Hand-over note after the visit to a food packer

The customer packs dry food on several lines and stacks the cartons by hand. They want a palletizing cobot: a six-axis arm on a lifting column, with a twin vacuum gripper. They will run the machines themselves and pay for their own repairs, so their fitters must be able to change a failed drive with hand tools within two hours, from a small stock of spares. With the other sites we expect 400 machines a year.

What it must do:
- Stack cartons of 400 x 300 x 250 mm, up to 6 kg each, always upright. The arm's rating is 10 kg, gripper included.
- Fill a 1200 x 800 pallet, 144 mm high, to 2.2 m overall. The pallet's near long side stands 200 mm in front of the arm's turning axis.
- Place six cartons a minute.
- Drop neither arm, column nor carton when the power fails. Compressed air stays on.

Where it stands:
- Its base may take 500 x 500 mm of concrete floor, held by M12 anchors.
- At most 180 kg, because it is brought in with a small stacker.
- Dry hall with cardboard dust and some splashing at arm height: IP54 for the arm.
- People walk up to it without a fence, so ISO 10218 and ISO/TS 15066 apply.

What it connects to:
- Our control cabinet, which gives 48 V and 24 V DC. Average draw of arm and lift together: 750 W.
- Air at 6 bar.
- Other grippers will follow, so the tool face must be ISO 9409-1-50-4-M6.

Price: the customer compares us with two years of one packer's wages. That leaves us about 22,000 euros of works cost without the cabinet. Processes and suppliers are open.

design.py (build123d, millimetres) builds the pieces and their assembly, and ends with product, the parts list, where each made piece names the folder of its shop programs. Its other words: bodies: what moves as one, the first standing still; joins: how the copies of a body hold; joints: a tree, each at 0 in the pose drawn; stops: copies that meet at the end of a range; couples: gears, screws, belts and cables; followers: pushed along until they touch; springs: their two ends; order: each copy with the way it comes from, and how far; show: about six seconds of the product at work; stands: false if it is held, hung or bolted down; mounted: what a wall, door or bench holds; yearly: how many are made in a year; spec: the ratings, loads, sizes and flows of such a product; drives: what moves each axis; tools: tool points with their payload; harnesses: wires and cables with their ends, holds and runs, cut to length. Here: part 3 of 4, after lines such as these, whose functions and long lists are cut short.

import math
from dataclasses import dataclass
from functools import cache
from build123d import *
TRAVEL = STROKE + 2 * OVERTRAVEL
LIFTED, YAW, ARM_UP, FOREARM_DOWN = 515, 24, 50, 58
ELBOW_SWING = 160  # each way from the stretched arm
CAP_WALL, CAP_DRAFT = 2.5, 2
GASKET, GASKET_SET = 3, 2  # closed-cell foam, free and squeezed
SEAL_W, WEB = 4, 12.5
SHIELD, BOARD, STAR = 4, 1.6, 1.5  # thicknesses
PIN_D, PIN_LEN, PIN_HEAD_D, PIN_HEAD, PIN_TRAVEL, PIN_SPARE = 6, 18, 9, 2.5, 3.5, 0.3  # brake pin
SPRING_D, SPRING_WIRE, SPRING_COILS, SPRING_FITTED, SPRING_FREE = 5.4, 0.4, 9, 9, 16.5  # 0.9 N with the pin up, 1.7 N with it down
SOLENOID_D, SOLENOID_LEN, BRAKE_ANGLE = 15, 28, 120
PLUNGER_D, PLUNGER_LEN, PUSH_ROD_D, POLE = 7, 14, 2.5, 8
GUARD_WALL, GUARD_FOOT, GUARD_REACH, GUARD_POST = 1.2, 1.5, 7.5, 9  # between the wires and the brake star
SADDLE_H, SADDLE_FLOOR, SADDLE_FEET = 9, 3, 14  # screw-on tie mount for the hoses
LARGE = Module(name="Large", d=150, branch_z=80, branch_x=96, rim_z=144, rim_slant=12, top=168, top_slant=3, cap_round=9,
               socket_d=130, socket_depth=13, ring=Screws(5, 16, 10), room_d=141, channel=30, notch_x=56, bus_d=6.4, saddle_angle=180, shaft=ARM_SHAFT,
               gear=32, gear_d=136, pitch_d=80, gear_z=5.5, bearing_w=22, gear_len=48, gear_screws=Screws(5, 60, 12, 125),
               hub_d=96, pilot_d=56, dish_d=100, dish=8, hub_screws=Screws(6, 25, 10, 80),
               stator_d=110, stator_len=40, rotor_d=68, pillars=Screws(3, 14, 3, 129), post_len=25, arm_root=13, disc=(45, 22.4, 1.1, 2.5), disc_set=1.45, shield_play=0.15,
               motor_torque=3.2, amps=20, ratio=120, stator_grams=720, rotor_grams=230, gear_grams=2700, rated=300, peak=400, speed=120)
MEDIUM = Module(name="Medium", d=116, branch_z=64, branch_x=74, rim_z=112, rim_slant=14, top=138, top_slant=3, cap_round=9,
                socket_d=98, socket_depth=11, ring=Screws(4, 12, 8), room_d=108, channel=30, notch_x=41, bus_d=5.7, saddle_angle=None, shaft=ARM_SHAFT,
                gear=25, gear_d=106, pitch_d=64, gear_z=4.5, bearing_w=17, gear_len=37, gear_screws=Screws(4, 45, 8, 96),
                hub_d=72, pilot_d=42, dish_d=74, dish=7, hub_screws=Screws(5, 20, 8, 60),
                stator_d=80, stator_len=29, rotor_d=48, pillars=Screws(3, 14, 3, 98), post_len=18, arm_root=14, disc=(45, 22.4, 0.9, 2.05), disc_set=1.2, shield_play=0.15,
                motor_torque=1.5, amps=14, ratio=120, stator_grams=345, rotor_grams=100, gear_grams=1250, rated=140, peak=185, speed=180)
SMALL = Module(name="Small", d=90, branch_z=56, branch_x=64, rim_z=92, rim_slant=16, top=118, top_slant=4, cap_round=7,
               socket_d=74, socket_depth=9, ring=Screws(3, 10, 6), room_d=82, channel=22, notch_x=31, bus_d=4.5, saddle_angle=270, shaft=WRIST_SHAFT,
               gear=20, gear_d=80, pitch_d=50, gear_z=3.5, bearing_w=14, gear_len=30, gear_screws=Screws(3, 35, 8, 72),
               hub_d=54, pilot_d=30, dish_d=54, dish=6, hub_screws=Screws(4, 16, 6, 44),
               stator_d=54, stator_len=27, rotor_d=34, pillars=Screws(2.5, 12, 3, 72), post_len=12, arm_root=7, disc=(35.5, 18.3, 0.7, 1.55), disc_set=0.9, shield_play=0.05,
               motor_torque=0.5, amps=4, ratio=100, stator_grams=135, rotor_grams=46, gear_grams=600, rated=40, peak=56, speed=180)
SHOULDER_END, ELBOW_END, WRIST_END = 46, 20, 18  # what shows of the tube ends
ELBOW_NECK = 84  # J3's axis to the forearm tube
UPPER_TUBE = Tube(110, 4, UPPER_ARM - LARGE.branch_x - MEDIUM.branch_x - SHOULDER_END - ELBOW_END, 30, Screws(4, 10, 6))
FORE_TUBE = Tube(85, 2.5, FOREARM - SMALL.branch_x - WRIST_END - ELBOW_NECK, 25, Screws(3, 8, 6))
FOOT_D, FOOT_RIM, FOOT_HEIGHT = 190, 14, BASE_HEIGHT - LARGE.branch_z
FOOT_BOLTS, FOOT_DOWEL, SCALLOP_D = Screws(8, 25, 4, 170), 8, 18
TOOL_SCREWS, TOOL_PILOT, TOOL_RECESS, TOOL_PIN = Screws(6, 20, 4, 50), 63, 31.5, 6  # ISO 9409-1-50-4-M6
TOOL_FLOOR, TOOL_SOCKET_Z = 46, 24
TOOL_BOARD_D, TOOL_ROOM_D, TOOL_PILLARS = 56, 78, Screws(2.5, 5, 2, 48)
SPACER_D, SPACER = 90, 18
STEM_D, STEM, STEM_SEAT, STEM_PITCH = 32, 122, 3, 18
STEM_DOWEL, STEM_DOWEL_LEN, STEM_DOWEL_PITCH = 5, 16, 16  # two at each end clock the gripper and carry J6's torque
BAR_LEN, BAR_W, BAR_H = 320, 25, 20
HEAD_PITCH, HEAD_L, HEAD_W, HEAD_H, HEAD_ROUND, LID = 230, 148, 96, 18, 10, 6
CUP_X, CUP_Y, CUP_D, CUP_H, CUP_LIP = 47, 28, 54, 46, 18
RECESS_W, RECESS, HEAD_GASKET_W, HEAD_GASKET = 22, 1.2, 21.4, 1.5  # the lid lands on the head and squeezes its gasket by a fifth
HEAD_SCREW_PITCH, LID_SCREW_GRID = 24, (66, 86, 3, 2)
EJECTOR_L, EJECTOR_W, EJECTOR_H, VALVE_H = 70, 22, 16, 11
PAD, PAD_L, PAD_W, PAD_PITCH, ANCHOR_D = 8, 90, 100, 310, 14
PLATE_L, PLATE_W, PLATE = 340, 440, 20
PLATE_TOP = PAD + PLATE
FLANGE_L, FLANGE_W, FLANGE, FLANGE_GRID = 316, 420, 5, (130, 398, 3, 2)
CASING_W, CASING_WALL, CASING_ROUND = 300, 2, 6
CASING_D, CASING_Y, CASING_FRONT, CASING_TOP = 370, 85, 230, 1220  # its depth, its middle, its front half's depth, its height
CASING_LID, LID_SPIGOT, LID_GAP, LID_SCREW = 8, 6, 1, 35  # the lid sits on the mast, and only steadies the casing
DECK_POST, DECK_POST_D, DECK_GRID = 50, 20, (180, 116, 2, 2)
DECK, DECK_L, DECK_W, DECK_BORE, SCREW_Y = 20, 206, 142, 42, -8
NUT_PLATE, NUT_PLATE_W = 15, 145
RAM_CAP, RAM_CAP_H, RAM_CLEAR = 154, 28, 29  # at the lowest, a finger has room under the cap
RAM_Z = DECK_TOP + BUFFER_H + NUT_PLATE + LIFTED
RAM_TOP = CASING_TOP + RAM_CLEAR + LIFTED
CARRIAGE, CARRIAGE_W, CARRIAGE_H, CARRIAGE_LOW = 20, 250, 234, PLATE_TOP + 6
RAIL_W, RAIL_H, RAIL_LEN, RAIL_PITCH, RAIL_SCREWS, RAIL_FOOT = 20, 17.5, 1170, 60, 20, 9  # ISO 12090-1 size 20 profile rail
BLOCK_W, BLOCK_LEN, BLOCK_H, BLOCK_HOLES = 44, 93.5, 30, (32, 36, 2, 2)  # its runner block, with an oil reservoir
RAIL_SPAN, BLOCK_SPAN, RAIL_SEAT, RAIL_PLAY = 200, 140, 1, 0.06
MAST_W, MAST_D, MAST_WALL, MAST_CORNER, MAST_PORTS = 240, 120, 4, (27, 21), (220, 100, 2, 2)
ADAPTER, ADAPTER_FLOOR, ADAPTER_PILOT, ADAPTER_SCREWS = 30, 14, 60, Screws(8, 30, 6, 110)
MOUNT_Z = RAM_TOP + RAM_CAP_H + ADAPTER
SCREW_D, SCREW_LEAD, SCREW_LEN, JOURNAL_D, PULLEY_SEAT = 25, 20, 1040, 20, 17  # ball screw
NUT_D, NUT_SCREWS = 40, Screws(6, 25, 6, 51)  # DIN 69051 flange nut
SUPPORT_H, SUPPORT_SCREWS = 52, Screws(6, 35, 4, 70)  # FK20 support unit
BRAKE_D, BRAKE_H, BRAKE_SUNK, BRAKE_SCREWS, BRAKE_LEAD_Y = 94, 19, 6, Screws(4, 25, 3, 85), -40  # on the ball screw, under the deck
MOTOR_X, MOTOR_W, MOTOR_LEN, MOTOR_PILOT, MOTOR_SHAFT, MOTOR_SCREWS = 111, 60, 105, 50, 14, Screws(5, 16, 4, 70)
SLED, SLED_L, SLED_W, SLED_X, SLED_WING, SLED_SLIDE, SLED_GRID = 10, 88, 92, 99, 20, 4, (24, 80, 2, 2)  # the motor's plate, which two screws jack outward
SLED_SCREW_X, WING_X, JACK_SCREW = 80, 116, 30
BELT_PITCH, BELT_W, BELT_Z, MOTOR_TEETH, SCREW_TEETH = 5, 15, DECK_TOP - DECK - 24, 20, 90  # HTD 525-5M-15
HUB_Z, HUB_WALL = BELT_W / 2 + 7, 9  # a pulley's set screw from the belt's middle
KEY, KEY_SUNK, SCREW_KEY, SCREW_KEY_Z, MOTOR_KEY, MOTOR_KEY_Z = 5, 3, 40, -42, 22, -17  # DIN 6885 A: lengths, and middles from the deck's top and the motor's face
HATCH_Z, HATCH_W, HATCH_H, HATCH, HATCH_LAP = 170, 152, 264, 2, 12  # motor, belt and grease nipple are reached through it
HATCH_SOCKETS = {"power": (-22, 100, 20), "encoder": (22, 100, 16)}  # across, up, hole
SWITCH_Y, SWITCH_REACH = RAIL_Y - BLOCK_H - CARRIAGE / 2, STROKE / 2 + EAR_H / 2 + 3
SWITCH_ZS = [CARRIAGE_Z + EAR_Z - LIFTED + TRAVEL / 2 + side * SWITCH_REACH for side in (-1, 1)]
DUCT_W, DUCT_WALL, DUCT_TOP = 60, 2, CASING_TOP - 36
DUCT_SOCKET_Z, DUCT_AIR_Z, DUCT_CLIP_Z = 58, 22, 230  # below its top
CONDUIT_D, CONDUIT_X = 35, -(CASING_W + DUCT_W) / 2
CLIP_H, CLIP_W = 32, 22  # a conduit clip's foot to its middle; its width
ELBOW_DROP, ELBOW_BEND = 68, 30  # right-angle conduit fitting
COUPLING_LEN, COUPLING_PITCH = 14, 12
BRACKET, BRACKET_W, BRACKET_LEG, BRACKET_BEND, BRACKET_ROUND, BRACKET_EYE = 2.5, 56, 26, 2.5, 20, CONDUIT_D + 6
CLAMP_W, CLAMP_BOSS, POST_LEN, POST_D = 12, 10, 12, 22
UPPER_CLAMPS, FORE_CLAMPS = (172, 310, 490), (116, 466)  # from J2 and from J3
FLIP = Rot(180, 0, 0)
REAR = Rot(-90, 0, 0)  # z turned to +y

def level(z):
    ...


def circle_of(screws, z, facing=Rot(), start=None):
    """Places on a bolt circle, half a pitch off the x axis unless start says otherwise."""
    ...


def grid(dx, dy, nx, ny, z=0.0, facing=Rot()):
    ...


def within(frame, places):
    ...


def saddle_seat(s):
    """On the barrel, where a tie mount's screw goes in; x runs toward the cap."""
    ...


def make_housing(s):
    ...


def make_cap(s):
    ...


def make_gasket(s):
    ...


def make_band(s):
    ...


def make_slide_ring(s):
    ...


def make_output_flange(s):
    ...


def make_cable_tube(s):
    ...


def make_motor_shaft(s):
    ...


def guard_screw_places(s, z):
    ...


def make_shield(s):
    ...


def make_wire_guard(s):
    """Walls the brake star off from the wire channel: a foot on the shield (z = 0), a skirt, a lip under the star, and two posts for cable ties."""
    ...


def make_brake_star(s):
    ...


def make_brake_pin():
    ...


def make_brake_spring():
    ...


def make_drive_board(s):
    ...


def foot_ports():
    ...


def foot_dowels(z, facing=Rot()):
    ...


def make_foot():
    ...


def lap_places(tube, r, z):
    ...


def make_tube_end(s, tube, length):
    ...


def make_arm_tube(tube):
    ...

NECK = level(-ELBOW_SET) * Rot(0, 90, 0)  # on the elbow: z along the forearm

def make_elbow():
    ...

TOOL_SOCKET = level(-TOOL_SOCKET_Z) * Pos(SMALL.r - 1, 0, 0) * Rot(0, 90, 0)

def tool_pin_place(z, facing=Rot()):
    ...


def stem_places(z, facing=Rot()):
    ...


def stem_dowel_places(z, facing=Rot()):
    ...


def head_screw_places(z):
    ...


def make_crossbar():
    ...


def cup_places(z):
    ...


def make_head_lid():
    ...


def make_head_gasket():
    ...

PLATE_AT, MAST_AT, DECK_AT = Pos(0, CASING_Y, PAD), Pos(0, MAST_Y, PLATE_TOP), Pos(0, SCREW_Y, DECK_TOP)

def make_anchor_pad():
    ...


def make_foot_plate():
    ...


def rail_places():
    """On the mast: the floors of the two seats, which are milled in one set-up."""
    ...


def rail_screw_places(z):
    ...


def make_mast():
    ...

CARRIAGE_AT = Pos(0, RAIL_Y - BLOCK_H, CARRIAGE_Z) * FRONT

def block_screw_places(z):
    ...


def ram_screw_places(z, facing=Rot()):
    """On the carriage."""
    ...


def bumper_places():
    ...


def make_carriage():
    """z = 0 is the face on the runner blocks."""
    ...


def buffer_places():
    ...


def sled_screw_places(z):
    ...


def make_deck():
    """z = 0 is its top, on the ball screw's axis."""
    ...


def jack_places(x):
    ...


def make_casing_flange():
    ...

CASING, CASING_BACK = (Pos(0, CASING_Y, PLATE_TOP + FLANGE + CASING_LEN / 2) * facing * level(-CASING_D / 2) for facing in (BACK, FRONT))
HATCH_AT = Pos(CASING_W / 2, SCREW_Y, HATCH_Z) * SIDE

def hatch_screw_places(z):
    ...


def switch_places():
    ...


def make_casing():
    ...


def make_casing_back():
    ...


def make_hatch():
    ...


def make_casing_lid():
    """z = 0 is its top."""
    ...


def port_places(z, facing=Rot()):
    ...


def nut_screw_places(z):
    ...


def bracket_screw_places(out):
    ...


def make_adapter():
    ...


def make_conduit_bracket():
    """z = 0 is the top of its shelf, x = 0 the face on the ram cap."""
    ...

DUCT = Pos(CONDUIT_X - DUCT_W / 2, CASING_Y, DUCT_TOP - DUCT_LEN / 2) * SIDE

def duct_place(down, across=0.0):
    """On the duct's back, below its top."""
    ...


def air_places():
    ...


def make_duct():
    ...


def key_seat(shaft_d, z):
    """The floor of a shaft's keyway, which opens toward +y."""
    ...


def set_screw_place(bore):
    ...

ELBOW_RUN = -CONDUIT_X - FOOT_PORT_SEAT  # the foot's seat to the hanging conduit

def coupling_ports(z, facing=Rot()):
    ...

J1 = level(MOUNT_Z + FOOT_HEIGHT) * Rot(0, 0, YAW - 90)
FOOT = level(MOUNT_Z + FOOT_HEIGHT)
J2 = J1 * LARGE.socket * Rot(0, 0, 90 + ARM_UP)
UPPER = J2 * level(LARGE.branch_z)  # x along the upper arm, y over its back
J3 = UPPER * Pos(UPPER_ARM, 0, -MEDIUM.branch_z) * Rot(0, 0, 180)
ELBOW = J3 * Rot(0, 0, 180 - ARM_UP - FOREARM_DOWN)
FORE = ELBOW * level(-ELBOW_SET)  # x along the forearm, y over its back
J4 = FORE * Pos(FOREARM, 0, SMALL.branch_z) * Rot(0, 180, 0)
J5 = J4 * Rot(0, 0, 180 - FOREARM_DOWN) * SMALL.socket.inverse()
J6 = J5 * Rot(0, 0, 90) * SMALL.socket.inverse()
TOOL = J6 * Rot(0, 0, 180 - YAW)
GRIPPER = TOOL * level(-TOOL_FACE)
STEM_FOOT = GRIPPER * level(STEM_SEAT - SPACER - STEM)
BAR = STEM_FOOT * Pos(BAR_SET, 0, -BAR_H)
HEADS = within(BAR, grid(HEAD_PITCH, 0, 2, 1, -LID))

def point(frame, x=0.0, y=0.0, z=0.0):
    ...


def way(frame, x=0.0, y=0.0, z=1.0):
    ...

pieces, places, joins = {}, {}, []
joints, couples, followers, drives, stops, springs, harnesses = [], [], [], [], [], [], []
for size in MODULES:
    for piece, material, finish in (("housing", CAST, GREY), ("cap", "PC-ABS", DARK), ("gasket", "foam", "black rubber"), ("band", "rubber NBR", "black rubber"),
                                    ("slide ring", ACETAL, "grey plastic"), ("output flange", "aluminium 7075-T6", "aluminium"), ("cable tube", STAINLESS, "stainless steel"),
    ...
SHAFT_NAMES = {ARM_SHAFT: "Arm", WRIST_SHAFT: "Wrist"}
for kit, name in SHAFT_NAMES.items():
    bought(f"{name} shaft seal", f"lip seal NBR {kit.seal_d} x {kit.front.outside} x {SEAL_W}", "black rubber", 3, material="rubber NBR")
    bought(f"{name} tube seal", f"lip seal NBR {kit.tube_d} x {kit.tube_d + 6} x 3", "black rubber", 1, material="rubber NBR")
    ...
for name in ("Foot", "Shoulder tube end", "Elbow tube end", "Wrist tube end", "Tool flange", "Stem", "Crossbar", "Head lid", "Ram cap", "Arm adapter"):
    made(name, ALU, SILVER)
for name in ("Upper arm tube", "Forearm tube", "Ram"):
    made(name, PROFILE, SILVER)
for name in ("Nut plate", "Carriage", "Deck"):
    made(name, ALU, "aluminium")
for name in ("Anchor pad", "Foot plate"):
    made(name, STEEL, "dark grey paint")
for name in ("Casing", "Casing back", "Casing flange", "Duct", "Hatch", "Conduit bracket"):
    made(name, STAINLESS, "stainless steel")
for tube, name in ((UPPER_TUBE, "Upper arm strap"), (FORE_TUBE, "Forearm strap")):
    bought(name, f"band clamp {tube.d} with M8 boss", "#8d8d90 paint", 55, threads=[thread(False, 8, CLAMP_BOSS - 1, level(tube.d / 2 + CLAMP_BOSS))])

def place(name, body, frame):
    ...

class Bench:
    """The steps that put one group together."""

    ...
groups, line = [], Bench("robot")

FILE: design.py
class Joint:
    """A joint module, built on its own bench. case: the body of its housing; output: the body on its output flange, whose socket is at out."""

    def __init__(self, name, s, at, out, case, output, parent, limits):
        self.name, self.s, self.at = name, s, at
        size, kit, k = s.name, SHAFT_NAMES[s.shaft], s.shaft
        rotor, slip, pin, core = f"{name} rotor", f"{name} brake star", f"{name} brake pin", f"{name} plunger"

        gear = Bench(f"{name} gear")
        inner, cup = place(f"{size} output bearing inner ring", output, out), place(f"{size} flexspline", output, out)
        cam = place(f"{size} wave generator", rotor, at)
        gear.step([place(f"{size} circular spline", case, at), place(f"{size} output bearing outer ring", case, at), inner, cup, cam], None, 0)
        gear.fit(f"{kit} tube seal", rotor, at * level(s.web_z - 6.5) * FLIP, -1, 30, (cam, "press"))
        quill = Bench(f"{name} shaft")
        shaft = quill.fit(f"{size} motor shaft", rotor, at)
        steady = quill.bearing(k.steady, output, rotor, at * level(s.steady_z), -1)
        gear.take(quill, way(at), 30)
        gear.bolt_circle(k.screws, rotor, at, s.web_z - 3.5, travel=100)

        self.bench = bench = Bench(name)
        self.housing = housing = bench.fit(f"{size} housing", case, at)
        front = bench.bearing(k.front, rotor, case, at * level(s.web_z + SEAL_W), -1)
        bench.fit(f"{kit} shaft seal", case, at * level(s.web_z + SEAL_W) * FLIP, 1, 100, (housing, "press"))
        bench.take(gear, way(at, z=-1), 160)
        bench.bolt_circle(s.gear_screws, case, at, s.gear_z, FLIP)
        spindle = Bench(f"{name} output")
        flange = spindle.fit(f"{size} output flange", output, out)
        tube = spindle.fit(f"{size} cable tube", output, out, 1, 30, (flange, "glue"))  # it cures with the tube's other end in its bearing
        bench.take(spindle, way(at, z=-1), 160)
        bench.bolt_circle(s.hub_screws, output, out, s.dish - s.socket_floor, FLIP)
        bench.spigot_dowel(s, output, out, flange)
        self.stator = bench.fit(f"{size} stator", case, at, join=(housing, "glue"))
        magnets = bench.fit(f"{size} rotor", rotor, at, join=(shaft, "glue"))
        brake = at * s.brake
        spring = bench.fit("Brake spring", case, brake * level(s.pin_z - PIN_LEN - SPRING_FITTED))
        catch = bench.fit("Brake pin", pin, brake * level(s.pin_z))
        discs = [bench.fit(f"{size} disc spring", rotor, at * level(s.discs_z + s.disc_set) * facing, coming_from=way(at)) for facing in (FLIP, Rot())]
        star = bench.fit(f"{size} brake star", slip, at * level(s.star_z))
        bench.fit(f"{kit} snap ring", rotor, at * level(s.star_z + STAR), join=(shaft, "snap"))  # while a press holds the star down
        rear = bench.bearing(k.rear, rotor, case, at * level(s.ledge_z + 2), 1)
        bench.fit(f"{kit} preload washer", case, at * level(s.ledge_z + 1.9 + k.rear.width))
        cover = Bench(f"{name} shield")
        self.shield = cover.fit(f"{size} bearing shield", case, at * level(s.ledge_z))
        self.guard = cover.fit(f"{kit} wire guard", case, at * s.guard, travel=30, coming_from=way(at, 1, 0, 0))
        cover.screws("ISO7380", 2.5, 5, case, within(at * s.guard, guard_screw_places(s, GUARD_FOOT)))
        bench.take(cover, way(at), 120)  # the guard's lip passes between two arms of the star
        bench.pillars(s.pillars.m, s.pillars.length, 10, case, within(at, circle_of(s.pillars, s.ledge_z + SHIELD)))
        self.coil, plunger = (place(part, body, brake * level(s.ledge_z + SHIELD)) for part, body in (("Solenoid coil", case), ("Solenoid plunger", core)))
        bench.step([self.coil, plunger], way(at), 100)
        bench.fit(f"{kit} motor encoder ring", rotor, at * level(s.motor_ring_z), join=(shaft, "press"))
        bench.fit(f"{kit} output encoder ring", output, out * level(s.output_ring_z), join=(tube, "press"))
        bench.fit(f"{kit} grommet", output, out * level(s.dish - s.socket_floor) * FLIP, 1, 30, (flange, "press"))
        self.board = bench.fit(f"{size} drive board", case, at * level(s.board_z))
        self.grip = bench.fit(f"{size} wire grip", case, at * level(s.board_z), 1, 60, (self.board, "snap"))
        bench.pillars(s.pillars.m, s.post_len, 6, case, within(at, circle_of(s.pillars, s.board_z + BOARD)))
        bench.slide_ring(s, output, out)
        joins.extend([[front[1], housing, "glue"], [front[0], shaft, "press"], [rear[0], shaft, "press"], [steady[1], shaft, "press"]])

        hinge = {"type": "hinge", "at": point(at, z=s.gear_z + s.bearing_w / 2), "axis": way(at)}
        joints.extend([{"name": name, "on": parent, "moves": case if parent == output else output, "range": limits, **hinge},
                       {"name": rotor, "on": case, "moves": rotor, **hinge, "at": point(at, z=s.web_z + SEAL_W + k.front.width / 2)},
                       {"name": slip, "on": rotor, "moves": slip, **hinge, "at": point(at, z=s.star_z + STAR / 2), "holds_by": [discs[1], star]},
                       {"name": pin, "type": "slide", "on": case, "moves": pin, "at": point(brake, z=s.pin_z - PIN_LEN / 2), "axis": way(at), "range": [-PIN_SPARE, PIN_TRAVEL]},
                       {"name": core, "type": "slide", "on": case, "moves": core, "at": point(brake, z=s.ledge_z + SHIELD + POLE + PLUNGER_LEN / 2), "axis": way(at), "range": [0, PIN_TRAVEL]}])
        followers.append({"joint": pin, "between": [catch, plunger], "toward": 1})
        couples.append({"follows": rotor, "drive": name, "ratio": s.ratio if parent == output else -s.ratio, "between": [cam, cup], "unit": True})
        drives.extend([{"joint": name, "by": [self.stator, magnets], "rated": s.rated, "peak": s.peak, "speed": s.speed, "brake": True},
                       {"joint": core, "by": [self.coil, plunger], "rated": 2, "peak": 3, "speed": 150}])
        stops.extend([{"joint": pin, "at": -PIN_SPARE, "between": [catch, housing]}, {"joint": pin, "at": PIN_TRAVEL, "between": [catch, self.shield]},
                      *({"joint": core, "at": end, "between": [plunger, self.coil]} for end in (0, PIN_TRAVEL))])
        springs.append({"copy": spring, "from": [case, point(brake, z=s.pin_z - PIN_LEN - SPRING_FITTED)], "to": [pin, point(brake, z=s.pin_z - PIN_LEN)]})


# The foot plate on its pads, MAG welded, and the mast with the rails
foot_plate = line.fit("Foot plate", "frame", PLATE_AT)
pads = [line.fit("Anchor pad", "frame", Pos(0, CASING_Y, 0) * Rot(0, 0, turn) * Pos(PLATE_L / 2, side * PAD_PITCH / 2, 0), join=(foot_plate, "weld"), coming_from=way(Rot(0, 0, turn), 1, 0, 0))
        for turn in (0, 180) for side in (-1, 1)]
upright = Bench("mast")
upright.fit("Mast", "frame", MAST_AT)
for seat in within(MAST_AT, rail_places()):
    upright.fit("Rail", "frame", seat, 1, 30)
    upright.screws("ISO4762", 5, 20, "frame", within(seat, rail_screw_places(RAIL_FOOT)))
upright.step([place("Runner block", "ram", frame) for frame in within(CARRIAGE_AT, grid(RAIL_SPAN, BLOCK_SPAN, 2, 2, -BLOCK_H))], [0, 0, 1], CASING_TOP - LIFTED)
line.take(upright, [0, 0, 1], 50)
line.screws("ISO10642", 10, 45, "frame", within(MAST_AT, grid(*MAST_PORTS, -PLATE, FLIP)))

# The lift's drive. Its brake is on the ball screw, so the ram stays up without belt or motor.
MOTOR, SLED_AT, BRAKE_AT = DECK_AT * Pos(MOTOR_X, 0, -DECK), DECK_AT * level(-DECK - SLED), DECK_AT * level(BRAKE_SUNK - DECK)
NUT_AT = Pos(0, SCREW_Y, RAM_Z)
hoist = Bench("lift drive")
deck = hoist.fit("Deck", "frame", DECK_AT)
hoist.step([place("Support housing", "frame", DECK_AT), place("Support bearing", "lift screw", DECK_AT)], [0, 0, 1], 50)
hoist.bolt_circle(SUPPORT_SCREWS, "frame", DECK_AT, 22)
buffers = [hoist.fit("Buffer", "frame", frame, 1, 40) for frame in within(DECK_AT, buffer_places())]
spindle = Bench("ball screw")
ball_screw, ball_nut = place("Ball screw", "lift screw", DECK_AT), place("Ball nut", "ram", NUT_AT)
spindle.step([ball_screw, ball_nut], None, 0)
nut_plate = spindle.fit("Nut plate", "ram", NUT_AT * level(-NUT_PLATE), -1, RAM_Z)
spindle.screws("ISO4762", NUT_SCREWS.m, NUT_SCREWS.length, "ram", within(NUT_AT, nut_screw_places(12)), 100)
hoist.take(spindle, [0, 0, 1], 200)
hoist.fit("Bearing nut", "lift screw", DECK_AT * level(-11), -1, 70)
hoist.fit(f"Key {SCREW_KEY}", "lift screw", DECK_AT * key_seat(PULLEY_SEAT, SCREW_KEY_Z), 1, 8)
screw_brake = place("Screw brake", "frame", BRAKE_AT)
hoist.step([screw_brake, place("Screw brake disc", "lift screw", BRAKE_AT)], [0, 0, -1], 60)
hoist.screws("ISO4762", BRAKE_SCREWS.m, BRAKE_SCREWS.length, "frame", within(BRAKE_AT, circle_of(BRAKE_SCREWS, BRAKE_SCREWS.m - BRAKE_H, FLIP, 90)))


def fit_pulley(bench, name, body, x, bore, facing):
    """On a key, which its set screw grips."""
    frame = Pos(x, SCREW_Y, BELT_Z) * facing
    bench.fit(name, body, frame, travel=35, coming_from=[0, 0, -1])
    bench.screws("ISO4026", 5, 6, body, [frame * set_screw_place(bore) * level(KEY - KEY_SUNK + 6 - HUB_WALL)], travel=160)


fit_pulley(hoist, "Screw pulley", "lift screw", 0, PULLEY_SEAT, Rot(0, 180, 0))
servo = Bench("lift motor")
lift_motor = [place("Lift motor", "frame", MOTOR), place("Lift motor shaft", "lift motor shaft", MOTOR)]
servo.step(lift_motor, None, 0)
servo.fit(f"Key {MOTOR_KEY}", "lift motor shaft", MOTOR * key_seat(MOTOR_SHAFT, MOTOR_KEY_Z), 1, 8)
fit_pulley(servo, "Motor pulley", "lift motor shaft", MOTOR_X, MOTOR_SHAFT, Rot())
hoist.fit("Motor plate", "frame", SLED_AT, travel=100, coming_from=[1, 0, 0])
hoist.washer_screws(6, 30, "frame", within(DECK_AT, sled_screw_places(0)))
hoist.take(servo, [0, 0, 1], 100)
hoist.bolt_circle(MOTOR_SCREWS, "frame", MOTOR, 7, travel=160)
line.step([place("Deck post", "frame", frame) for frame in within(DECK_AT, grid(*DECK_GRID, -DECK - DECK_POST))], [0, 0, 1], 30)
line.take(hoist, [0, 0, 1], 100)
line.washer_screws(10, 35, "frame", within(DECK_AT, grid(*DECK_GRID)))
line.steps.append({"put": [place("Belt", "frame", Pos(0, SCREW_Y, BELT_Z))], "in_place": "wound"})  # endless: it is slipped under the pulleys with the motor slid in
line.screws("ISO4762", 6, JACK_SCREW, "frame", within(SLED_AT, jack_places((DECK_GRID[0] + DECK_POST_D) / 2 + JACK_SCREW)))

# The ram on its carriage
slide = Bench("ram")
slide.fit("Ram", "ram", level(RAM_Z))
slide.fit("Carriage", "ram", CARRIAGE_AT, -1, 30)
slide.screws("ISO4762", 8, 40, "ram", within(CARRIAGE_AT, ram_screw_places(0, FLIP)))
bumpers = [slide.fit("Bumper", "ram", frame, 1, 20) for frame in within(CARRIAGE_AT, bumper_places())]
line.take(slide, [0, 0, 1], CASING_TOP - LIFTED)
line.screws("ISO4762", 5, 25, "ram", within(CARRIAGE_AT, block_screw_places(CARRIAGE)))
line.screws("ISO4762", 8, 35, "ram", port_places(RAM_Z - NUT_PLATE, FLIP))

# The casing, TIG welded, is only a cover
shell, FLANGE_AT = Bench("casing"), PLATE_AT * level(PLATE)
casing = shell.fit("Casing", "frame", CASING)
casing_back = shell.fit("Casing back", "frame", CASING_BACK, -1, join=(casing, "weld"))
casing_flange = shell.fit("Casing flange", "frame", FLANGE_AT, -1, 50, (casing, "weld"))
duct = shell.fit("Duct", "frame", DUCT, -1, join=(casing, "weld"))
joins += [[casing_back, casing_flange, "weld"], [duct, casing_back, "weld"]]
switches = [shell.panel_socket("Limit switch", 12, frame, CASING_WALL) for frame in switch_places()]
DUCT_CLIP = duct_place(DUCT_CLIP_Z) * level(-DUCT_WALL) * FLIP * Rot(0, 0, 90)
duct_clip = shell.fit("Conduit clip", "frame", DUCT_CLIP, travel=300, coming_from=[0, 0, 1])
shell.screws("ISO7380", 8, 12, "frame", [duct_place(DUCT_CLIP_Z)])
bulkheads = [shell.panel_socket("Air bulkhead", 12, frame, DUCT_WALL) for frame in air_places()]
line.take(shell, [0, 0, 1], RAM_TOP)
line.screws("ISO4762", 8, 20, "frame", within(FLANGE_AT, grid(*FLANGE_GRID, FLANGE)))
casing_lid = line.fit("Casing lid", "frame", level(CASING_TOP), 1, RAM_TOP - CASING_TOP + 30)
line.screws("ISO10642", 10, LID_SCREW, "frame", within(MAST_AT, grid(*MAST_PORTS, CASING_TOP - PLATE_TOP)))
panel = Bench("hatch")
panel.fit("Hatch", "frame", HATCH_AT)
LIFT_SOCKETS = {key: HATCH_AT * Pos(across, up, HATCH) for key, (across, up, d) in HATCH_SOCKETS.items()}
lift_sockets = {key: panel.panel_socket(f"{key.title()} socket", HATCH_SOCKETS[key][2], frame, HATCH) for key, frame in LIFT_SOCKETS.items()}
line.take(panel, way(HATCH_AT), 45)
line.screws("ISO7380", 3, 5, "frame", within(HATCH_AT, hatch_screw_places(HATCH)))
joints += [{"name": "lift", "type": "slide", "on": "frame", "moves": "ram", "at": point(CARRIAGE_AT, z=RAIL_H - BLOCK_H), "axis": [0, 0, 1], "range": [-LIFTED, TRAVEL - LIFTED]},
           {"name": "lift screw", "type": "hinge", "on": "frame", "moves": "lift screw", "at": point(DECK_AT, z=23), "axis": [0, 0, 1]},
           {"name": "lift motor shaft", "type": "hinge", "on": "frame", "moves": "lift motor shaft", "at": point(MOTOR, z=20), "axis": [0, 0, 1]}]
couples += [{"follows": "lift screw", "drive": "lift", "ratio": -360 / SCREW_LEAD, "between": [ball_screw, ball_nut], "unit": True},
            {"follows": "lift motor shaft", "drive": "lift screw", "between": ["Motor pulley-1", "Screw pulley-1"], "belt": "Belt-1"}]
drives.append({"joint": "lift", "by": lift_motor, "rated": 1500, "peak": 4000, "speed": 200, "brake": True})
stops += [{"joint": "lift", "at": -LIFTED, "between": [nut_plate, buffers[0]]}, {"joint": "lift", "at": TRAVEL - LIFTED, "between": [bumpers[0], casing_lid]}]

# The column's head and the arm's foot
ADAPTER_AT = level(MOUNT_Z - ADAPTER)
BRACKET_AT = Pos(-RAM_CAP / 2, 0, RAM_TOP + BRACKET_LEG)
line.fit("Ram cap", "ram", level(RAM_TOP))
line.screws("ISO4762", 8, 40, "ram", port_places(RAM_TOP + RAM_CAP_H - 9))
adapter = line.fit("Arm adapter", "ram", ADAPTER_AT)
line.bolt_circle(ADAPTER_SCREWS, "ram", ADAPTER_AT, ADAPTER_FLOOR)
for frame in foot_dowels(MOUNT_Z - 12):
    line.dowel(FOOT_DOWEL, 20, "ram", frame, adapter, 1)
foot = line.fit("Foot", "ram", FOOT)
line.bolt_circle(FOOT_BOLTS, "ram", level(MOUNT_Z), FOOT_RIM, travel=120)
PORT_IN, PORT_OUT = within(FOOT, foot_ports())
conduit_elbow, hose_coupling = line.fit("Conduit elbow", "ram", PORT_IN, 1, 40), line.fit("Hose coupling", "ram", PORT_OUT, 1, 40)
arm_socket = line.panel_socket("Arm socket", 20, duct_place(DUCT_SOCKET_Z), DUCT_WALL)  # its wires are soldered outside the duct
line.fit("Conduit bracket", "ram", BRACKET_AT, coming_from=[-1, 0, 0])
line.screws("ISO4762", 5, 12, "ram", within(level(RAM_TOP), bracket_screw_places(BRACKET)))

# The arm, from the base out
FULL_TURNS, BENT = [-360, 360], ARM_UP + FOREARM_DOWN
base = Joint("J1", LARGE, J1, FOOT, "shoulder", "ram", "ram", FULL_TURNS)
shoulder = Joint("J2", LARGE, J2, J1 * LARGE.socket, "upper arm", "shoulder", "shoulder", FULL_TURNS)
elbow = Joint("J3", MEDIUM, J3, ELBOW, "upper arm", "forearm", "upper arm", [BENT - ELBOW_SWING, BENT + ELBOW_SWING])
wrist_1 = Joint("J4", SMALL, J4, J5 * SMALL.socket, "forearm", "wrist 1", "forearm", FULL_TURNS)
wrist_2 = Joint("J5", SMALL, J5, J6 * SMALL.socket, "wrist 1", "wrist 2", "wrist 1", FULL_TURNS)
wrist_3 = Joint("J6", SMALL, J6, TOOL, "wrist 2", "tool", "wrist 2", FULL_TURNS)
ARM = (base, shoulder, elbow, wrist_1, wrist_2, wrist_3)
clips = []


def fit_tube(bench, name, tube, body, start, first, link, straps):
    """A tube bonded and screwed to the piece before it, with the straps for its conduit."""
    copy = bench.fit(f"{name} tube", body, start, 1, 60, (first, "glue"))
    lap_screws(bench, tube, body, start, tube.lap / 2)
    for along in straps:
        bench.fit(f"{name} strap", body, link * Pos(along, 0, 0) * REAR, travel=tube.length + 20, join=(copy, "clamp"), coming_from=way(start))
    return copy


def fit_clips(bench, name, tube, body):
    for seat in places[f"{name} strap"]:
        bench.fit("Clip post", body, seat * level(tube.d / 2 + CLAMP_BOSS), 1, 30)
        top = seat * level(tube.d / 2 + CLAMP_BOSS + POST_LEN)
        clips.append({"by": bench.fit("Conduit clip", body, top, 1, 30), "at": point(top, z=CLIP_H), "along": way(top, 1, 0, 0)})


def lap_screws(bench, tube, body, start, z):
    bench.screws("ISO10642", tube.screws.m, tube.screws.length, body, within(start, lap_places(tube, tube.d / 2, z)))


def fit_tube_end(bench, name, s, body, socket, join=()):
    end = bench.fit(name, body, socket, -1, 60, join)
    bench.spigot_dowel(s, body, socket, end)
    bench.slide_ring(s, body, socket)
    return end

upper_arm, UPPER_START = Bench("upper arm"), J2 * LARGE.socket * level(SHOULDER_END)
shoulder_end = fit_tube_end(upper_arm, "Shoulder tube end", LARGE, "upper arm", J2 * LARGE.socket)
upper_tube = fit_tube(upper_arm, "Upper arm", UPPER_TUBE, "upper arm", UPPER_START, shoulder_end, UPPER, UPPER_CLAMPS)
fit_tube_end(upper_arm, "Elbow tube end", MEDIUM, "upper arm", J3 * MEDIUM.socket, (upper_tube, "glue"))
lap_screws(upper_arm, UPPER_TUBE, "upper arm", UPPER_START, UPPER_TUBE.length - UPPER_TUBE.lap / 2)
fit_clips(upper_arm, "Upper arm", UPPER_TUBE, "upper arm")

forearm, FORE_START = Bench("forearm"), ELBOW * NECK * level(ELBOW_NECK)
elbow_casting = forearm.fit("Elbow", "forearm", ELBOW)
fore_tube = fit_tube(forearm, "Forearm", FORE_TUBE, "forearm", FORE_START, elbow_casting, FORE, FORE_CLAMPS)
fit_tube_end(forearm, "Wrist tube end", SMALL, "forearm", J4 * SMALL.socket, (fore_tube, "glue"))
lap_screws(forearm, FORE_TUBE, "forearm", FORE_START, FORE_TUBE.length - FORE_TUBE.lap / 2)
fit_clips(forearm, "Forearm", FORE_TUBE, "forearm")

hand = Bench("tool flange")
tool_flange = hand.fit("Tool flange", "tool", TOOL)
hand.pillars(TOOL_PILLARS.m, TOOL_PILLARS.length, 5, "tool", within(TOOL, circle_of(TOOL_PILLARS, -TOOL_FLOOR, start=0)))
TOOL_BOARD = TOOL * level(TOOL_PILLARS.length - TOOL_FLOOR)
tool_board = hand.fit("Tool board", "tool", TOOL_BOARD, 1, 60)
hand.screws("ISO4762", TOOL_PILLARS.m, 5, "tool", within(TOOL_BOARD, circle_of(TOOL_PILLARS, BOARD, start=0)), 60)
tool_socket = hand.fit("Tool socket", "tool", TOOL * TOOL_SOCKET, 1, 30)

for group, coming_from, size, body, socket, holder in (
        (base.bench, way(J1), LARGE, "ram", FOOT, foot),
        (shoulder.bench, way(J2), LARGE, "shoulder", J1 * LARGE.socket, base.housing),
        (upper_arm, way(J2 * LARGE.socket), LARGE, "upper arm", J2 * LARGE.socket, shoulder.housing),
        (elbow.bench, way(J2 * LARGE.socket), MEDIUM, "upper arm", J3 * MEDIUM.socket, elbow.housing),
        (forearm, way(J3, z=-1), MEDIUM, "forearm", ELBOW, elbow_casting),
        (wrist_1.bench, way(FORE_START), SMALL, "forearm", J4 * SMALL.socket, wrist_1.housing),
        (wrist_2.bench, way(J4, z=-1), SMALL, "wrist 1", J5 * SMALL.socket, wrist_2.housing),
        (wrist_3.bench, way(J5, z=-1), SMALL, "wrist 2", J6 * SMALL.socket, wrist_3.housing),
        (hand, way(J6, z=-1), SMALL, "tool", TOOL, tool_flange)):
    line.take(group, coming_from, 40)
    line.close_socket(size, body, socket, holder)

saddles = {}
for joint, body, turn in ((base, "shoulder", 0), (wrist_2, "wrist 1", -90), (wrist_3, "wrist 2", -90)):
    seat = joint.at * saddle_seat(joint.s) * Rot(0, 0, turn) * level(math.sqrt(joint.s.r ** 2 - SADDLE_FEET ** 2 / 4) - joint.s.r)
    saddles[body] = line.fit("Tie mount", body, seat, 1, 20), seat
    line.screws("ISO7380", 4, 10, body, [seat * level(SADDLE_FLOOR)])

# The gripper
gripper, ejectors = Bench("gripper"), []
spacer = gripper.fit("Tool spacer", "tool", GRIPPER)
gripper.dowel(TOOL_PIN, 12, "tool", GRIPPER * tool_pin_place(-7), spacer, 1)
post = Bench("stem")
stem = post.fit("Stem", "tool", STEM_FOOT)
for z, side in ((STEM, 1), (0, -1)):
    for frame in within(STEM_FOOT, stem_dowel_places(z - STEM_DOWEL_LEN / 2)):
        post.dowel(STEM_DOWEL, STEM_DOWEL_LEN, "tool", frame, stem, side)
gripper.take(post, way(STEM_FOOT, z=-1), 30)
gripper.screws("ISO4762", 5, 25, "tool", within(GRIPPER, stem_places(-2)))
line.take(gripper, way(TOOL, z=-1), 30)
line.bolt_circle(TOOL_SCREWS, "tool", GRIPPER, 6 - SPACER, FLIP)
beam = Bench("crossbar")
crossbar = beam.fit("Crossbar", "tool", BAR)
for number, head in enumerate(HEADS, 1):
    lid, port = Bench(f"lid {number}"), head * Pos(0, -CUP_Y, LID)
    lid.fit("Head lid", "tool", head)
    unit = place("Ejector", "tool", port), place("Ejector valve", "tool", port)
    lid.step(unit, way(port), 20)
    ejectors.append((*unit, port))
    pad = Bench(f"vacuum head {number}")
    pad.fit("Vacuum head", "tool", head)
    for frame in within(head, cup_places(-HEAD_H)):
        pad.step([place("Cup bellows", "tool", frame), place("Cup lip", "tool", frame)], way(head, z=-1), 50)
    pad.fit("Head gasket", "tool", head * level(-(RECESS + HEAD_GASKET) / 2), 1, 20)
    pad.take(lid, way(head), 20)
    pad.screws("ISO7380", 4, 16, "tool", within(head, grid(*LID_SCREW_GRID, LID)))
    beam.take(pad, way(head, z=-1), 60)
    beam.screws("ISO4762", 6, 40, "tool", within(head, head_screw_places(LID + BAR_H)))
line.take(beam, way(TOOL, z=-1), 40)
line.screws("ISO4762", 5, 30, "tool", within(STEM_FOOT, stem_places(-BAR_H, FLIP)))

# The caps go on when all is wired
for joint, body in zip(ARM, ("shoulder", "upper arm", "upper arm", "forearm", "wrist 1", "wrist 2")):
    size = joint.s
    line.fit(f"{size.name} gasket", body, joint.at * size.rim * level((GASKET_SET - GASKET) / 2), travel=50, coming_from=way(joint.at))
    line.fit(f"{size.name} cap", body, joint.at, 1, 50)
    line.screws("ISO7380", size.pillars.m, 8, body, within(joint.at, circle_of(size.pillars, size.post_top + CAP_WALL)))

# ---------------------------------------------------------------- wiring
# Supply rails, all from the control cabinet. Its two-channel emergency stop is of category 1: the drives brake to rest, and after 0.5 s it cuts both 48 V
# rails and the lift brake's 24 V, so that every brake falls in. If the mains fail, the braking motors keep the rail up until they stand.
#   48 V arm, 20 A (the controller allows 31 A for under a second), fused 20 A slow in the cabinet: duct socket -> "Lift cable" -> plug pair in the foot -> "Base lead"
#     -> J1's board, then board to board through "J1 to J2" ... "J6 to tool", on three wires and contacts a pole, with the RS-485 pair. J3's board fuses the wrists and the tool with 8 A slow.
#   48 V lift, 11 A from its servo drive, and 24 V 0.4 A for the screw's brake: hatch socket -> "Lift power" and "Lift brake". Its encoder, 5 V 0.15 A: "Lift encoder".
#     The ram always weighs on the motor with 0.3 N m or more; when that torque goes, the belt has failed, and the drive drops the brake.
#   24 V, 0.02 A for the two limit switches: "Limit switches".
#   Each solenoid hangs on 48 V through a low-side switch and "Jn brake": 0.83 A for 0.1 s, while the motor eases the star off the pin, then chopped to 0.16 A.
#   12 V, 0.2 A, made on each drive board: gate drivers. 5 V and 3.3 V: encoders and logic.
#   Each motor hangs on its board's three-phase bridge through "Jn motor"; both encoder readers are on the board's underside.
#   24 V, 0.3 A, made on the tool board: "Tool socket" -> "Gripper cable" -> the two valves and vacuum switches. Without power the valves are open, and the cups hold.
#   Air, 6 bar: two hoses in "Lift cable" from the duct's bulkheads to the coupling in the foot, and "Dress pack" from there to the ejectors.
BUS_NETS, FUSED = ("+48V",) * 3 + ("GND",) * 3 + ("A", "B"), "+48VF"
MOTOR_NETS = "UUVVWW"  # two wires and two contacts to a phase, for the peak current
PHASE_COLOURS = {"U": "brown", "V": "black", "W": "grey"}
TOOL_NETS = ("+24V", "GND", "OUT1", "OUT2", "IN1", "IN2")
TOOL_PINS = (5, 8, 7, 6, 4, 3)  # of those nets on the M8 socket
TOOL_PLUGS = {"J1": (0, -1), "J2": (0, 13)}
PLUG_LEADS = {LARGE: {"J1": 53, "J2": 60, "J3": 60, "J4": 45}, MEDIUM: {"J1": 55, "J2": 60, "J3": 60, "J4": 32}, SMALL: {"J1": 40, "J2": 37, "J3": 42, "J4": 25}}  # from the last hold


def plug_places(s):
    """On a drive board: the bus through the cable tube, the bus through the branch, the motor and the brake."""
    if s is SMALL:
        return {"J1": (-2, -27), "J2": (26, -5), "J3": (23, 18.5), "J4": (-30, 6)}
    return {"J1": (0, -29), "J2": (s.notch_x - 12, -11), "J3": (s.notch_x - 8, 20), "J4": (-0.7 * s.r, 0.2 * s.r)}


def on_board(joint, ref, **more):
    return {"board": joint.board, "ref": ref, "keyed": "marked TUBE, BRANCH, MOTOR and BRAKE", **more}


def over_plug(s):
    return s.board_z + BOARD + (16 if s is SMALL else 25)


def guard_tie(joint, side, d, toward):
    """Ties a bundle of that diameter to one of the wire guard's posts. The tie is looped before the board goes in, and drawn tight by its tail."""
    s = joint.s
    return {"tie": joint.guard, "at": point(joint.at * s.guard, GUARD_WALL + 0.2 + d / 2, side * s.post_y, GUARD_POST / 2), "along": way(joint.at, z=toward), "after": joint.coil}


def down_the_tube(joint):
    """Holds and way from the board's first plug through its grip to the output flange."""
    s, y, grip = joint.s, plug_places(joint.s)["J1"][1], f"{joint.name} grip"
    return ({grip: {"by": joint.grip, "at": point(joint.at, z=s.board_z + BOARD), "along": way(joint.at, z=-1)}},
            [PLUG_LEADS[s]["J1"], point(joint.at, 0, y / 2, over_plug(s)), grip], [point(joint.at, z=s.web_z), point(joint.at, z=s.dish - s.socket_floor)])


def down_the_branch(joint, d):
    """Holds and way from the board's second plug along the wire guard to the middle of the branch."""
    s, (x, y), tie = joint.s, plug_places(joint.s)["J2"], f"{joint.name} guard"
    outside = s.guard_x + GUARD_WALL + d / 2
    return ({tie: guard_tie(joint, -1, d, -1)}, [PLUG_LEADS[s]["J2"], point(joint.at, (x + outside) / 2, (y - s.post_y) / 2, over_plug(s)), tie],
            [point(joint.at, outside + 1, -s.post_y, s.star_z - 3), point(joint.at, s.r - 3, 0, s.branch_z + 3)])


def bus_wires(start, end, gauge, amps, fused=False):
    pair = 22 if gauge <= 22 else 26  # a JST VH contact crimps nothing thinner than AWG22
    kinds = {"+48V": (gauge, "red", amps / 3), "GND": (gauge, "black", amps / 3), "A": (pair, "white", 0.05), "B": (pair, "blue", 0.05)}
    return [[f"{FUSED}>" * (fused and net == "+48V") + net, f"{start}.{pin}", f"{end}.{pin}", "AWG{} {} silicone".format(*kinds[net]), round(kinds[net][2], 2)]
            for pin, net in enumerate(BUS_NETS, 1)]


def bus_link(name, after, start, end, leaving, between, arriving, wires):
    """Fine-stranded single wires, which take the joint's twist between two holds."""
    harnesses.append({"name": name, "after": after, "ends": {"a": start, "b": {**end, "fitted_in_place": True}}, "holds": {**leaving[0], **arriving[0]},
                      "runs": [{"via": ["a", *leaving[1], between[0], *leaving[2], *between[1:], *arriving[2][::-1], arriving[1][-1], *arriving[1][:-1], "b"], "cover": "twisted"}], "wires": wires})


for joint in ARM:
    size, at = joint.s, joint.at
    motor_x, motor_y = plug_places(size)["J3"]
    gauge, bundle = {LARGE: (18, 6.8), MEDIUM: (20, 5.7), SMALL: (24, 4)}[size]
    outside = size.guard_x + GUARD_WALL + bundle / 2
    harnesses.append({"name": f"{joint.name} motor", "after": joint.board,
                      "ends": {"motor": {"on": joint.stator, "by": "lead", "at": point(at, size.stator_d / 2 - 0.2, 5, size.stator_top - 12), "out": way(at, 1, 0, 0), "row": way(at, 0, 1, 0), "pitch": bundle / 2.7},
                               "board": on_board(joint, "J3")},
                      "holds": {"guard": guard_tie(joint, 1, bundle, 1)},
                      "runs": [["motor", 33, point(at, outside + 2, size.post_y, size.star_z - 3), "guard",
                                PLUG_LEADS[size]["J3"], point(at, (motor_x + outside) / 2, (motor_y + size.post_y) / 2, over_plug(size)), "board"]],
                      "wires": [[net, f"motor.{pin}", f"board.{pin}", f"AWG{gauge} {PHASE_COLOURS[net]} silicone", size.amps / 2] for pin, net in enumerate(MOTOR_NETS, 1)]})
    coil_side = at * size.brake * Pos(0, SOLENOID_D / 2, size.ledge_z + SHIELD + SOLENOID_LEN - 3) * REAR
    harnesses.append({"name": f"{joint.name} brake", "after": joint.board,
                      "ends": {"coil": {"on": joint.coil, "by": "lead", "at": point(coil_side), "out": way(coil_side), "pitch": 2}, "board": on_board(joint, "J4")},
                      "runs": [["coil", PLUG_LEADS[size]["J4"], "board"]],
                      "wires": [["+48V", "coil.1", "board.1", "AWG26 red silicone", 0.16], ["BRAKE", "coil.2", "board.2", "AWG26 black silicone", 0.16]]})

BASE_PLUGS = {"by": "Mini-Fit 2x4", "at": [5, -28, MOUNT_Z + 12], "row": [0, 1, 0], "body": "ram"}  # the pair at which the arm parts from the column
NO_HOLD = ({}, [], [])
bus_link("Base lead", "@J1", {**BASE_PLUGS, "out": [1, 0, 0], "mates": "Lift cable.base"}, on_board(base, "J1"),
         NO_HOLD, [290, [42, -15, MOUNT_Z + 14], [20, 5, MOUNT_Z + 25], [0, 0, MOUNT_Z + 60]], down_the_tube(base), bus_wires("a", "b", 20, 20))
bus_link("J1 to J2", "@J2", on_board(base, "J2"), on_board(shoulder, "J1"), down_the_branch(base, LARGE.bus_d), [205], down_the_tube(shoulder), bus_wires("a", "b", 20, 20))
bus_link("J2 to J3", "@J3", on_board(shoulder, "J2"), on_board(elbow, "J2"), down_the_branch(shoulder, LARGE.bus_d), [570], down_the_branch(elbow, LARGE.bus_d), bus_wires("a", "b", 20, 20))
bus_link("J3 to J4", "@J4", on_board(elbow, "J1"), on_board(wrist_1, "J2"), down_the_tube(elbow), [735, point(FORE, 25)], down_the_branch(wrist_1, MEDIUM.bus_d), bus_wires("a", "b", 22, 8, fused=True))
bus_link("J4 to J5", "@J5", on_board(wrist_2, "J2"), on_board(wrist_1, "J1"), down_the_branch(wrist_2, SMALL.bus_d), [155], down_the_tube(wrist_1), bus_wires("a", "b", 24, 8))
bus_link("J5 to J6", "@J6", on_board(wrist_3, "J2"), on_board(wrist_2, "J1"), down_the_branch(wrist_3, SMALL.bus_d), [155], down_the_tube(wrist_2), bus_wires("a", "b", 24, 4.5))
bus_link("J6 to tool", "@tool flange", {"board": tool_board, "ref": "J1", "after": tool_socket}, on_board(wrist_3, "J1"), NO_HOLD, [138], down_the_tube(wrist_3), bus_wires("a", "b", 24, 0.3))

M8_SOCKET = TOOL * TOOL_SOCKET
TOOL_COLOURS = ("grey", "red", "blue", "pink", "yellow", "green")
harnesses.append({"name": "Tool socket", "after": tool_socket,
                  "ends": {"socket": {"on": tool_socket, "by": "lead", "at": point(M8_SOCKET, z=-8), "out": way(M8_SOCKET, z=-1), "pitch": 1.2}, "board": {"board": tool_board, "ref": "J2", "fitted_in_place": True}},
                  "runs": [["socket", 50, "board"]],
                  "wires": [[net, f"socket.{pin}", f"board.{k}", f"AWG26 {colour} silicone", 0.15] for k, (net, pin, colour) in enumerate(zip(TOOL_NETS, TOOL_PINS, TOOL_COLOURS), 1)]})

LIFT_LEADS = {"power": [("U", 1, "AWG16 brown", 11), ("V", 2, "AWG16 black", 11), ("PE", 3, "AWG16 green-yellow", 0), ("W", 6, "AWG16 grey", 11)],
              "encoder": [("+5V", 1, "AWG26 red", 0.15), ("0V", 2, "AWG26 black", 0.15), ("DATA+", 3, "AWG26 white", 0.02), ("DATA-", 4, "AWG26 blue", 0.02)]}
for key, leads in LIFT_LEADS.items():
    back, across = point(LIFT_SOCKETS[key], z=-10), HATCH_SOCKETS[key][0]
    harnesses.append({"name": f"Lift {key}", "after": casing_lid,
                      "ends": {"motor": {"on": lift_motor[0], "by": "lead", "at": point(MOTOR, 0, 0.7 * across, MOTOR_LEN), "out": [0, 0, 1], "pitch": 3},
                               "socket": {"on": lift_sockets[key], "by": "solder", "at": back, "out": way(HATCH_AT, z=-1), "pitch": 3}},
                      "runs": [["motor", 135, [MOTOR_X, SCREW_Y + 2.2 * across, back[2] - 35], "socket"]],
                      "wires": [[net, f"motor.{k}", f"socket.{pin}", kind + " silicone", amps] for k, (net, pin, kind, amps) in enumerate(leads, 1)]})
harnesses.append({"name": "Lift brake", "after": casing_lid,  # its leads come up through the deck before they are soldered
                  "ends": {"brake": {"on": screw_brake, "by": "lead", "at": point(BRAKE_AT, 0, BRAKE_LEAD_Y), "out": [0, 0, 1], "pitch": 2},
                           "socket": {"on": lift_sockets["power"], "by": "solder", "at": point(LIFT_SOCKETS["power"], -6, 0, -10), "out": way(HATCH_AT, z=-1), "pitch": 3, "fitted_in_place": True}},
                  "holds": {"deck": {"by": "glue", "on": deck, "at": point(DECK_AT, 40, -56, 2), "along": [1, 0, 0]},
                            "case": {"by": "glue", "on": lift_motor[0], "at": point(MOTOR, 0, -MOTOR_W / 2 - 2, 80), "along": [0, 0, 1]}},
                  "runs": [["brake", 65, "deck", 110, point(DECK_AT, 80, -50, 25), "case", 145, point(MOTOR, 0, -68, 130), "socket"]],
                  "wires": [["BRAKE+", "brake.1", "socket.4", "AWG22 red silicone", 0.4], ["BRAKE-", "brake.2", "socket.5", "AWG22 blue silicone", 0.4]]})

CONDUIT, UPWARD, DOWNWARD = "conduit 26", [0, 0, 1], [0, 0, -1]
STEM_TIES = (62, 52)  # over the crossbar
CONDUIT_OFF = UPPER_TUBE.d / 2 + CLAMP_BOSS + POST_LEN + CLIP_H  # from the upper arm's middle


def stem_tie(angle, gap, z):
    return {"tie": stem, "at": point(STEM_FOOT * Rot(0, 0, angle), STEM_D / 2 + gap, 0, z), "along": way(BAR, z=-1), "after": "@crossbar"}


def saddle_tie(body):
    mount, seat = saddles[body]
    return {"tie": mount, "at": point(seat, z=SADDLE_H + 6.5), "along": way(seat, 1, 0, 0)}


def over_mount(*spots):
    """Points from the arm's mounting face."""
    return [[x, y, MOUNT_Z + z] for x, y, z in spots]


HOSE = {"kind": "black PU hose 6x4", "d": 6}
column_ends, dress_ends = {}, {}
for k, (bulkhead, frame, union, (ejector, valve, port)) in enumerate(zip(bulkheads, air_places(), within(PORT_OUT, coupling_ports(0)), ejectors), 1):
    column_ends[f"air{k}"] = {"on": bulkhead, "by": "fitting", "at": point(frame, z=-16), "out": [0, -1, 0]}
    column_ends[f"union{k}"] = {"on": hose_coupling, "by": "fitting", "at": point(union, z=-10), "out": way(union, z=-1)}
    dress_ends[f"union{k}"] = {"on": hose_coupling, "by": "fitting", "at": point(union, z=COUPLING_LEN), "out": way(union)}
    dress_ends[f"ejector{k}"] = {"on": ejector, "by": "fitting", "at": point(port, -EJECTOR_L / 2 - 10, 0, EJECTOR_H + 12), "out": way(port)}
U_LOOP = [[CONDUIT_X, y, DUCT_TOP - down] for y, down in ((226, 475), (188, 567), (96, 605), (4, 567), (-34, 475), (-30, 274), (-15, 0))]  # rolls down the duct as the lift sinks
harnesses.append({
    "name": "Lift cable", "after": hose_coupling,
    "ends": {"power": {"on": arm_socket, "by": "solder", "at": point(duct_place(DUCT_SOCKET_Z), z=-10), "out": [0, -1, 0], "pitch": 2.5},
             "base": {**BASE_PLUGS, "out": [-1, 0, 0], "mates": "Base lead.a", "fitted_in_place": True}, **column_ends},
    "holds": {"duct": {"by": duct_clip, "at": point(DUCT_CLIP, z=CLIP_H), "along": DOWNWARD},
              "elbow": {"by": conduit_elbow, "at": point(PORT_IN, ELBOW_DROP - 6, 0, ELBOW_RUN), "along": UPWARD},
              "foot": {"by": conduit_elbow, "at": point(PORT_IN, z=-4), "along": [1, 0, 0]}},
    "runs": [{"via": ["power", 250, "duct"], "cover": "twisted"}, ["air1", 232, "duct"], ["air2", 232, "duct"],
             {"via": ["duct", 1710, *U_LOOP, "elbow"], "cover": CONDUIT},
             ["elbow", 150, point(PORT_IN, 9, 0, ELBOW_RUN - 9), "foot"],
             {"via": ["foot", 90, "base"], "cover": "twisted"}, ["foot", 125, "union1"], ["foot", 125, "union2"]],
    "wires": bus_wires("power", "base", 18, 20),
    "cables": [{**HOSE, "from": f"air{k}", "to": f"union{k}"} for k in (1, 2)]})

# The hoses are held on every link, so that each loop has the slack of one joint only
J1_LOOP = over_mount((5, 260, 15), (10, 385, 40), (-15, 370, 115), (-35, 220, 105), (-38, 105, 115))
J2_LOOP = over_mount((-40, 115, 232), (-35, 230, 205), (-5, 355, 195), (30, 300, 255), (28, 100, 285), (20, 0, 292))
J4_LOOP = over_mount((790, 250, 228), (800, 330, 198), (750, 360, 195), (703, 290, 222), (685, 180, 226))
J5_LOOP = over_mount((730, 98, 222), (755, 125, 222), (752, 215, 215), (775, 300, 190), (745, 320, 160), (738, 250, 160), (758, 218, 165))
J6_LOOP = over_mount((950, 240, 168), (990, 260, 98), (890, 200, 28))
harnesses.append({
    "name": "Dress pack", "after": "@crossbar", "ends": dress_ends,
    "holds": {"pair": {"at": point(PORT_OUT, z=COUPLING_LEN + 30), "along": way(PORT_OUT)},
              **{body: saddle_tie(body) for body in saddles},
              "low mouth": {"at": point(UPPER, UPPER_CLAMPS[0] - 105, CONDUIT_OFF - 20, -86), "along": way(UPPER, 0.05, 0.22, 0.97)},
              "high mouth": {"at": point(UPPER, UPPER_CLAMPS[2] + 82, CONDUIT_OFF - 12, -32), "along": way(UPPER, 0.65, -0.25, -0.7)},
              **{f"clip{k}": clip for k, clip in enumerate(clips, 1)},
              "wrist mouth": {"at": point(FORE, FORE_CLAMPS[1] + 74, CONDUIT_OFF + 8, 28), "along": way(FORE, 0.62, 0.46, 0.63)},
              "stem": stem_tie(0, 6.5, STEM_TIES[0])},
    "runs": [["union1", 31, "pair"], ["union2", 31, "pair"],
             {"via": ["pair", 710, *J1_LOOP, "shoulder", 920, *J2_LOOP, "low mouth"], "cover": "braid"},
             {"via": ["low mouth", 147, "clip1", UPPER_CLAMPS[1] - UPPER_CLAMPS[0], "clip2", UPPER_CLAMPS[2] - UPPER_CLAMPS[1], "clip3", 90, "high mouth"], "cover": CONDUIT},
             {"via": ["high mouth", 420, point(FORE, -55, -45, -60), point(FORE, 15, 10, -115), point(FORE, 55, 80, -50), "clip4"], "cover": "braid"},
             {"via": ["clip4", FORE_CLAMPS[1] - FORE_CLAMPS[0], "clip5", 85, "wrist mouth"], "cover": CONDUIT},
             ["wrist mouth", 490, *J4_LOOP, "wrist 1", 470, *J5_LOOP, "wrist 2", 470, *J6_LOOP, "stem"],
             ["stem", 265, point(BAR, -25, -45, 22), point(BAR, -80, -50, 35), point(BAR, -135, -35, 75), "ejector1"],
             ["stem", 201, point(BAR, 7, -34, 32), point(BAR, 37, -64, 50), point(BAR, 59, -46, 76), "ejector2"]],
    "cables": [{**HOSE, "from": f"union{k}", "to": f"ejector{k}"} for k in (1, 2)]})

harnesses.append({
    "name": "Gripper cable", "after": "@crossbar",
    "ends": {"plug": {"on": tool_socket, "by": "M8 8", "at": point(M8_SOCKET, z=10), "out": way(M8_SOCKET)},
             **{f"valve{k}": {"on": valve, "by": "lead", "at": point(port, side * 25, 0, EJECTOR_H + VALVE_H), "out": way(port)} for k, side, (_, valve, port) in zip((1, 2), (1, -1), ejectors)}},
    "holds": {"stem": stem_tie(75, 4, STEM_TIES[1])},
    "runs": [["plug", 270, *over_mount((965, 190, 58), (880, 205, 23)), "stem"], ["stem", 136, *over_mount((805, 202, -66), (770, 185, -60)), "valve1"], ["stem", 140, "valve2"]],
    "cables": [{"kind": "4x0.14 robot cable", "d": 3.4, "from": "plug", "to": f"valve{k}",
                "cores": [[net, str(TOOL_PINS[TOOL_NETS.index(net)]), str(pin), colour, 0.07]
                          for pin, (net, colour) in enumerate((("+24V", "brown"), (f"OUT{k}", "white"), ("GND", "blue"), (f"IN{k}", "black")), 1)]} for k in (1, 2)]})

SWITCH_CLIP_PITCH, SWITCH_CLIP_Y = 150, SWITCH_Y + 70
SWITCH_CLIP_ZS = [SWITCH_ZS[1] - 100 - SWITCH_CLIP_PITCH * k for k in range(6)]
harnesses.append({
    "name": "Limit switches", "after": "@crossbar",
    "ends": {"cabinet": {"by": "open", "at": [PLATE_L / 2 + 10, CASING_Y + PLATE_W / 2 + 70, PLATE_TOP + 20], "out": [0, -1, 0]},
             **{name: {"on": switch, "by": "M12 4", "at": point(frame, z=37), "out": way(frame), "exit": [0, 1, 0], "keyed": "by length"}
                for name, switch, frame in zip(("low", "high"), switches, switch_places())}},
    "holds": {**{f"clip{k}": {"by": "glue", "on": casing_back, "at": [CASING_W / 2 + 3, SWITCH_CLIP_Y, z], "along": DOWNWARD} for k, z in enumerate(SWITCH_CLIP_ZS, 1)},
              "pair": {"at": [PLATE_L / 2 + 10, SWITCH_CLIP_Y + 70, SWITCH_ZS[0] - 20], "along": [0, 1, 0]}},
    "runs": [["high", 150, *(word for k in range(1, 6) for word in (f"clip{k}", SWITCH_CLIP_PITCH)), "clip6", 140, "pair", 165, "cabinet"], ["low", 145, "pair"]],
    "cables": [{"kind": "3x0.34 sensor cable", "d": 4.3, "from": name, "to": "cabinet",
                "cores": [["+24V", "1", "1", "brown", 0.01], ["0V", "3", "2", "blue", 0.01], [name.upper(), "2", str(pin), "black", 0.01]]} for pin, name in ((3, "low"), (4, "high"))]})


def copies_of(name, piece):
    return [frame * piece for frame in places[name]]


if __name__ == "__main__":
    assembly = Compound(children=[
        *copies_of("Anchor pad", make_anchor_pad()),  # Anchor pad
        *copies_of("Arm adapter", make_adapter()),  # Arm adapter
        *copies_of("Arm wire guard", make_wire_guard(LARGE)),  # Arm wire guard
        *copies_of("Brake pin", make_brake_pin()),  # Brake pin
        *copies_of("Brake spring", make_brake_spring()),  # Brake spring
        *copies_of("Carriage", make_carriage()),  # Carriage
        *copies_of("Casing", make_casing()),  # Casing
        *copies_of("Casing back", make_casing_back()),  # Casing back
        *copies_of("Casing flange", make_casing_flange()),  # Casing flange
        *copies_of("Casing lid", make_casing_lid()),  # Casing lid
        *copies_of("Conduit bracket", make_conduit_bracket()),  # Conduit bracket
        *copies_of("Crossbar", make_crossbar()),  # Crossbar
        *copies_of("Deck", make_deck()),  # Deck
        *copies_of("Duct", make_duct()),  # Duct
        *copies_of("Elbow", make_elbow()),  # Elbow
        *copies_of("Elbow tube end", make_tube_end(MEDIUM, UPPER_TUBE, ELBOW_END)),  # Elbow tube end
        *copies_of("Foot", make_foot()),  # Foot
        *copies_of("Foot plate", make_foot_plate()),  # Foot plate
        *copies_of("Forearm tube", make_arm_tube(FORE_TUBE)),  # Forearm tube
        *copies_of("Hatch", make_hatch()),  # Hatch
        *copies_of("Head gasket", make_head_gasket()),  # Head gasket
        *copies_of("Head lid", make_head_lid()),  # Head lid
        *copies_of("Large band", make_band(LARGE)),  # Large band
        *copies_of("Large bearing shield", make_shield(LARGE)),  # Large bearing shield
        *copies_of("Large brake star", make_brake_star(LARGE)),  # Large brake star
        *copies_of("Large cable tube", make_cable_tube(LARGE)),  # Large cable tube
        *copies_of("Large cap", make_cap(LARGE)),  # Large cap
        *copies_of("Large drive board", make_drive_board(LARGE)),  # Large drive board
        *copies_of("Large gasket", make_gasket(LARGE)),  # Large gasket
        *copies_of("Large housing", make_housing(LARGE)),  # Large housing
        *copies_of("Large motor shaft", make_motor_shaft(LARGE)),  # Large motor shaft
        *copies_of("Large output flange", make_output_flange(LARGE)),  # Large output flange
        *copies_of("Large slide ring", make_slide_ring(LARGE)),  # Large slide ring
        *copies_of("Mast", make_mast()),  # Mast
        *copies_of("Medium band", make_band(MEDIUM)),  # Medium band
        *copies_of("Medium bearing shield", make_shield(MEDIUM)),  # Medium bearing shield
        *copies_of("Medium brake star", make_brake_star(MEDIUM)),  # Medium brake star
        *copies_of("Medium cable tube", make_cable_tube(MEDIUM)),  # Medium cable tube
        *copies_of("Medium cap", make_cap(MEDIUM)),  # Medium cap
        *copies_of("Medium drive board", make_drive_board(MEDIUM)),  # Medium drive board
        *copies_of("Medium gasket", make_gasket(MEDIUM)),  # Medium gasket
        *copies_of("Medium housing", make_housing(MEDIUM)),  # Medium housing
        *copies_of("Medium motor shaft", make_motor_shaft(MEDIUM)),  # Medium motor shaft
        *copies_of("Medium output flange", make_output_flange(MEDIUM)),  # Medium output flange
        *copies_of("Medium slide ring", make_slide_ring(MEDIUM)),  # Medium slide ring
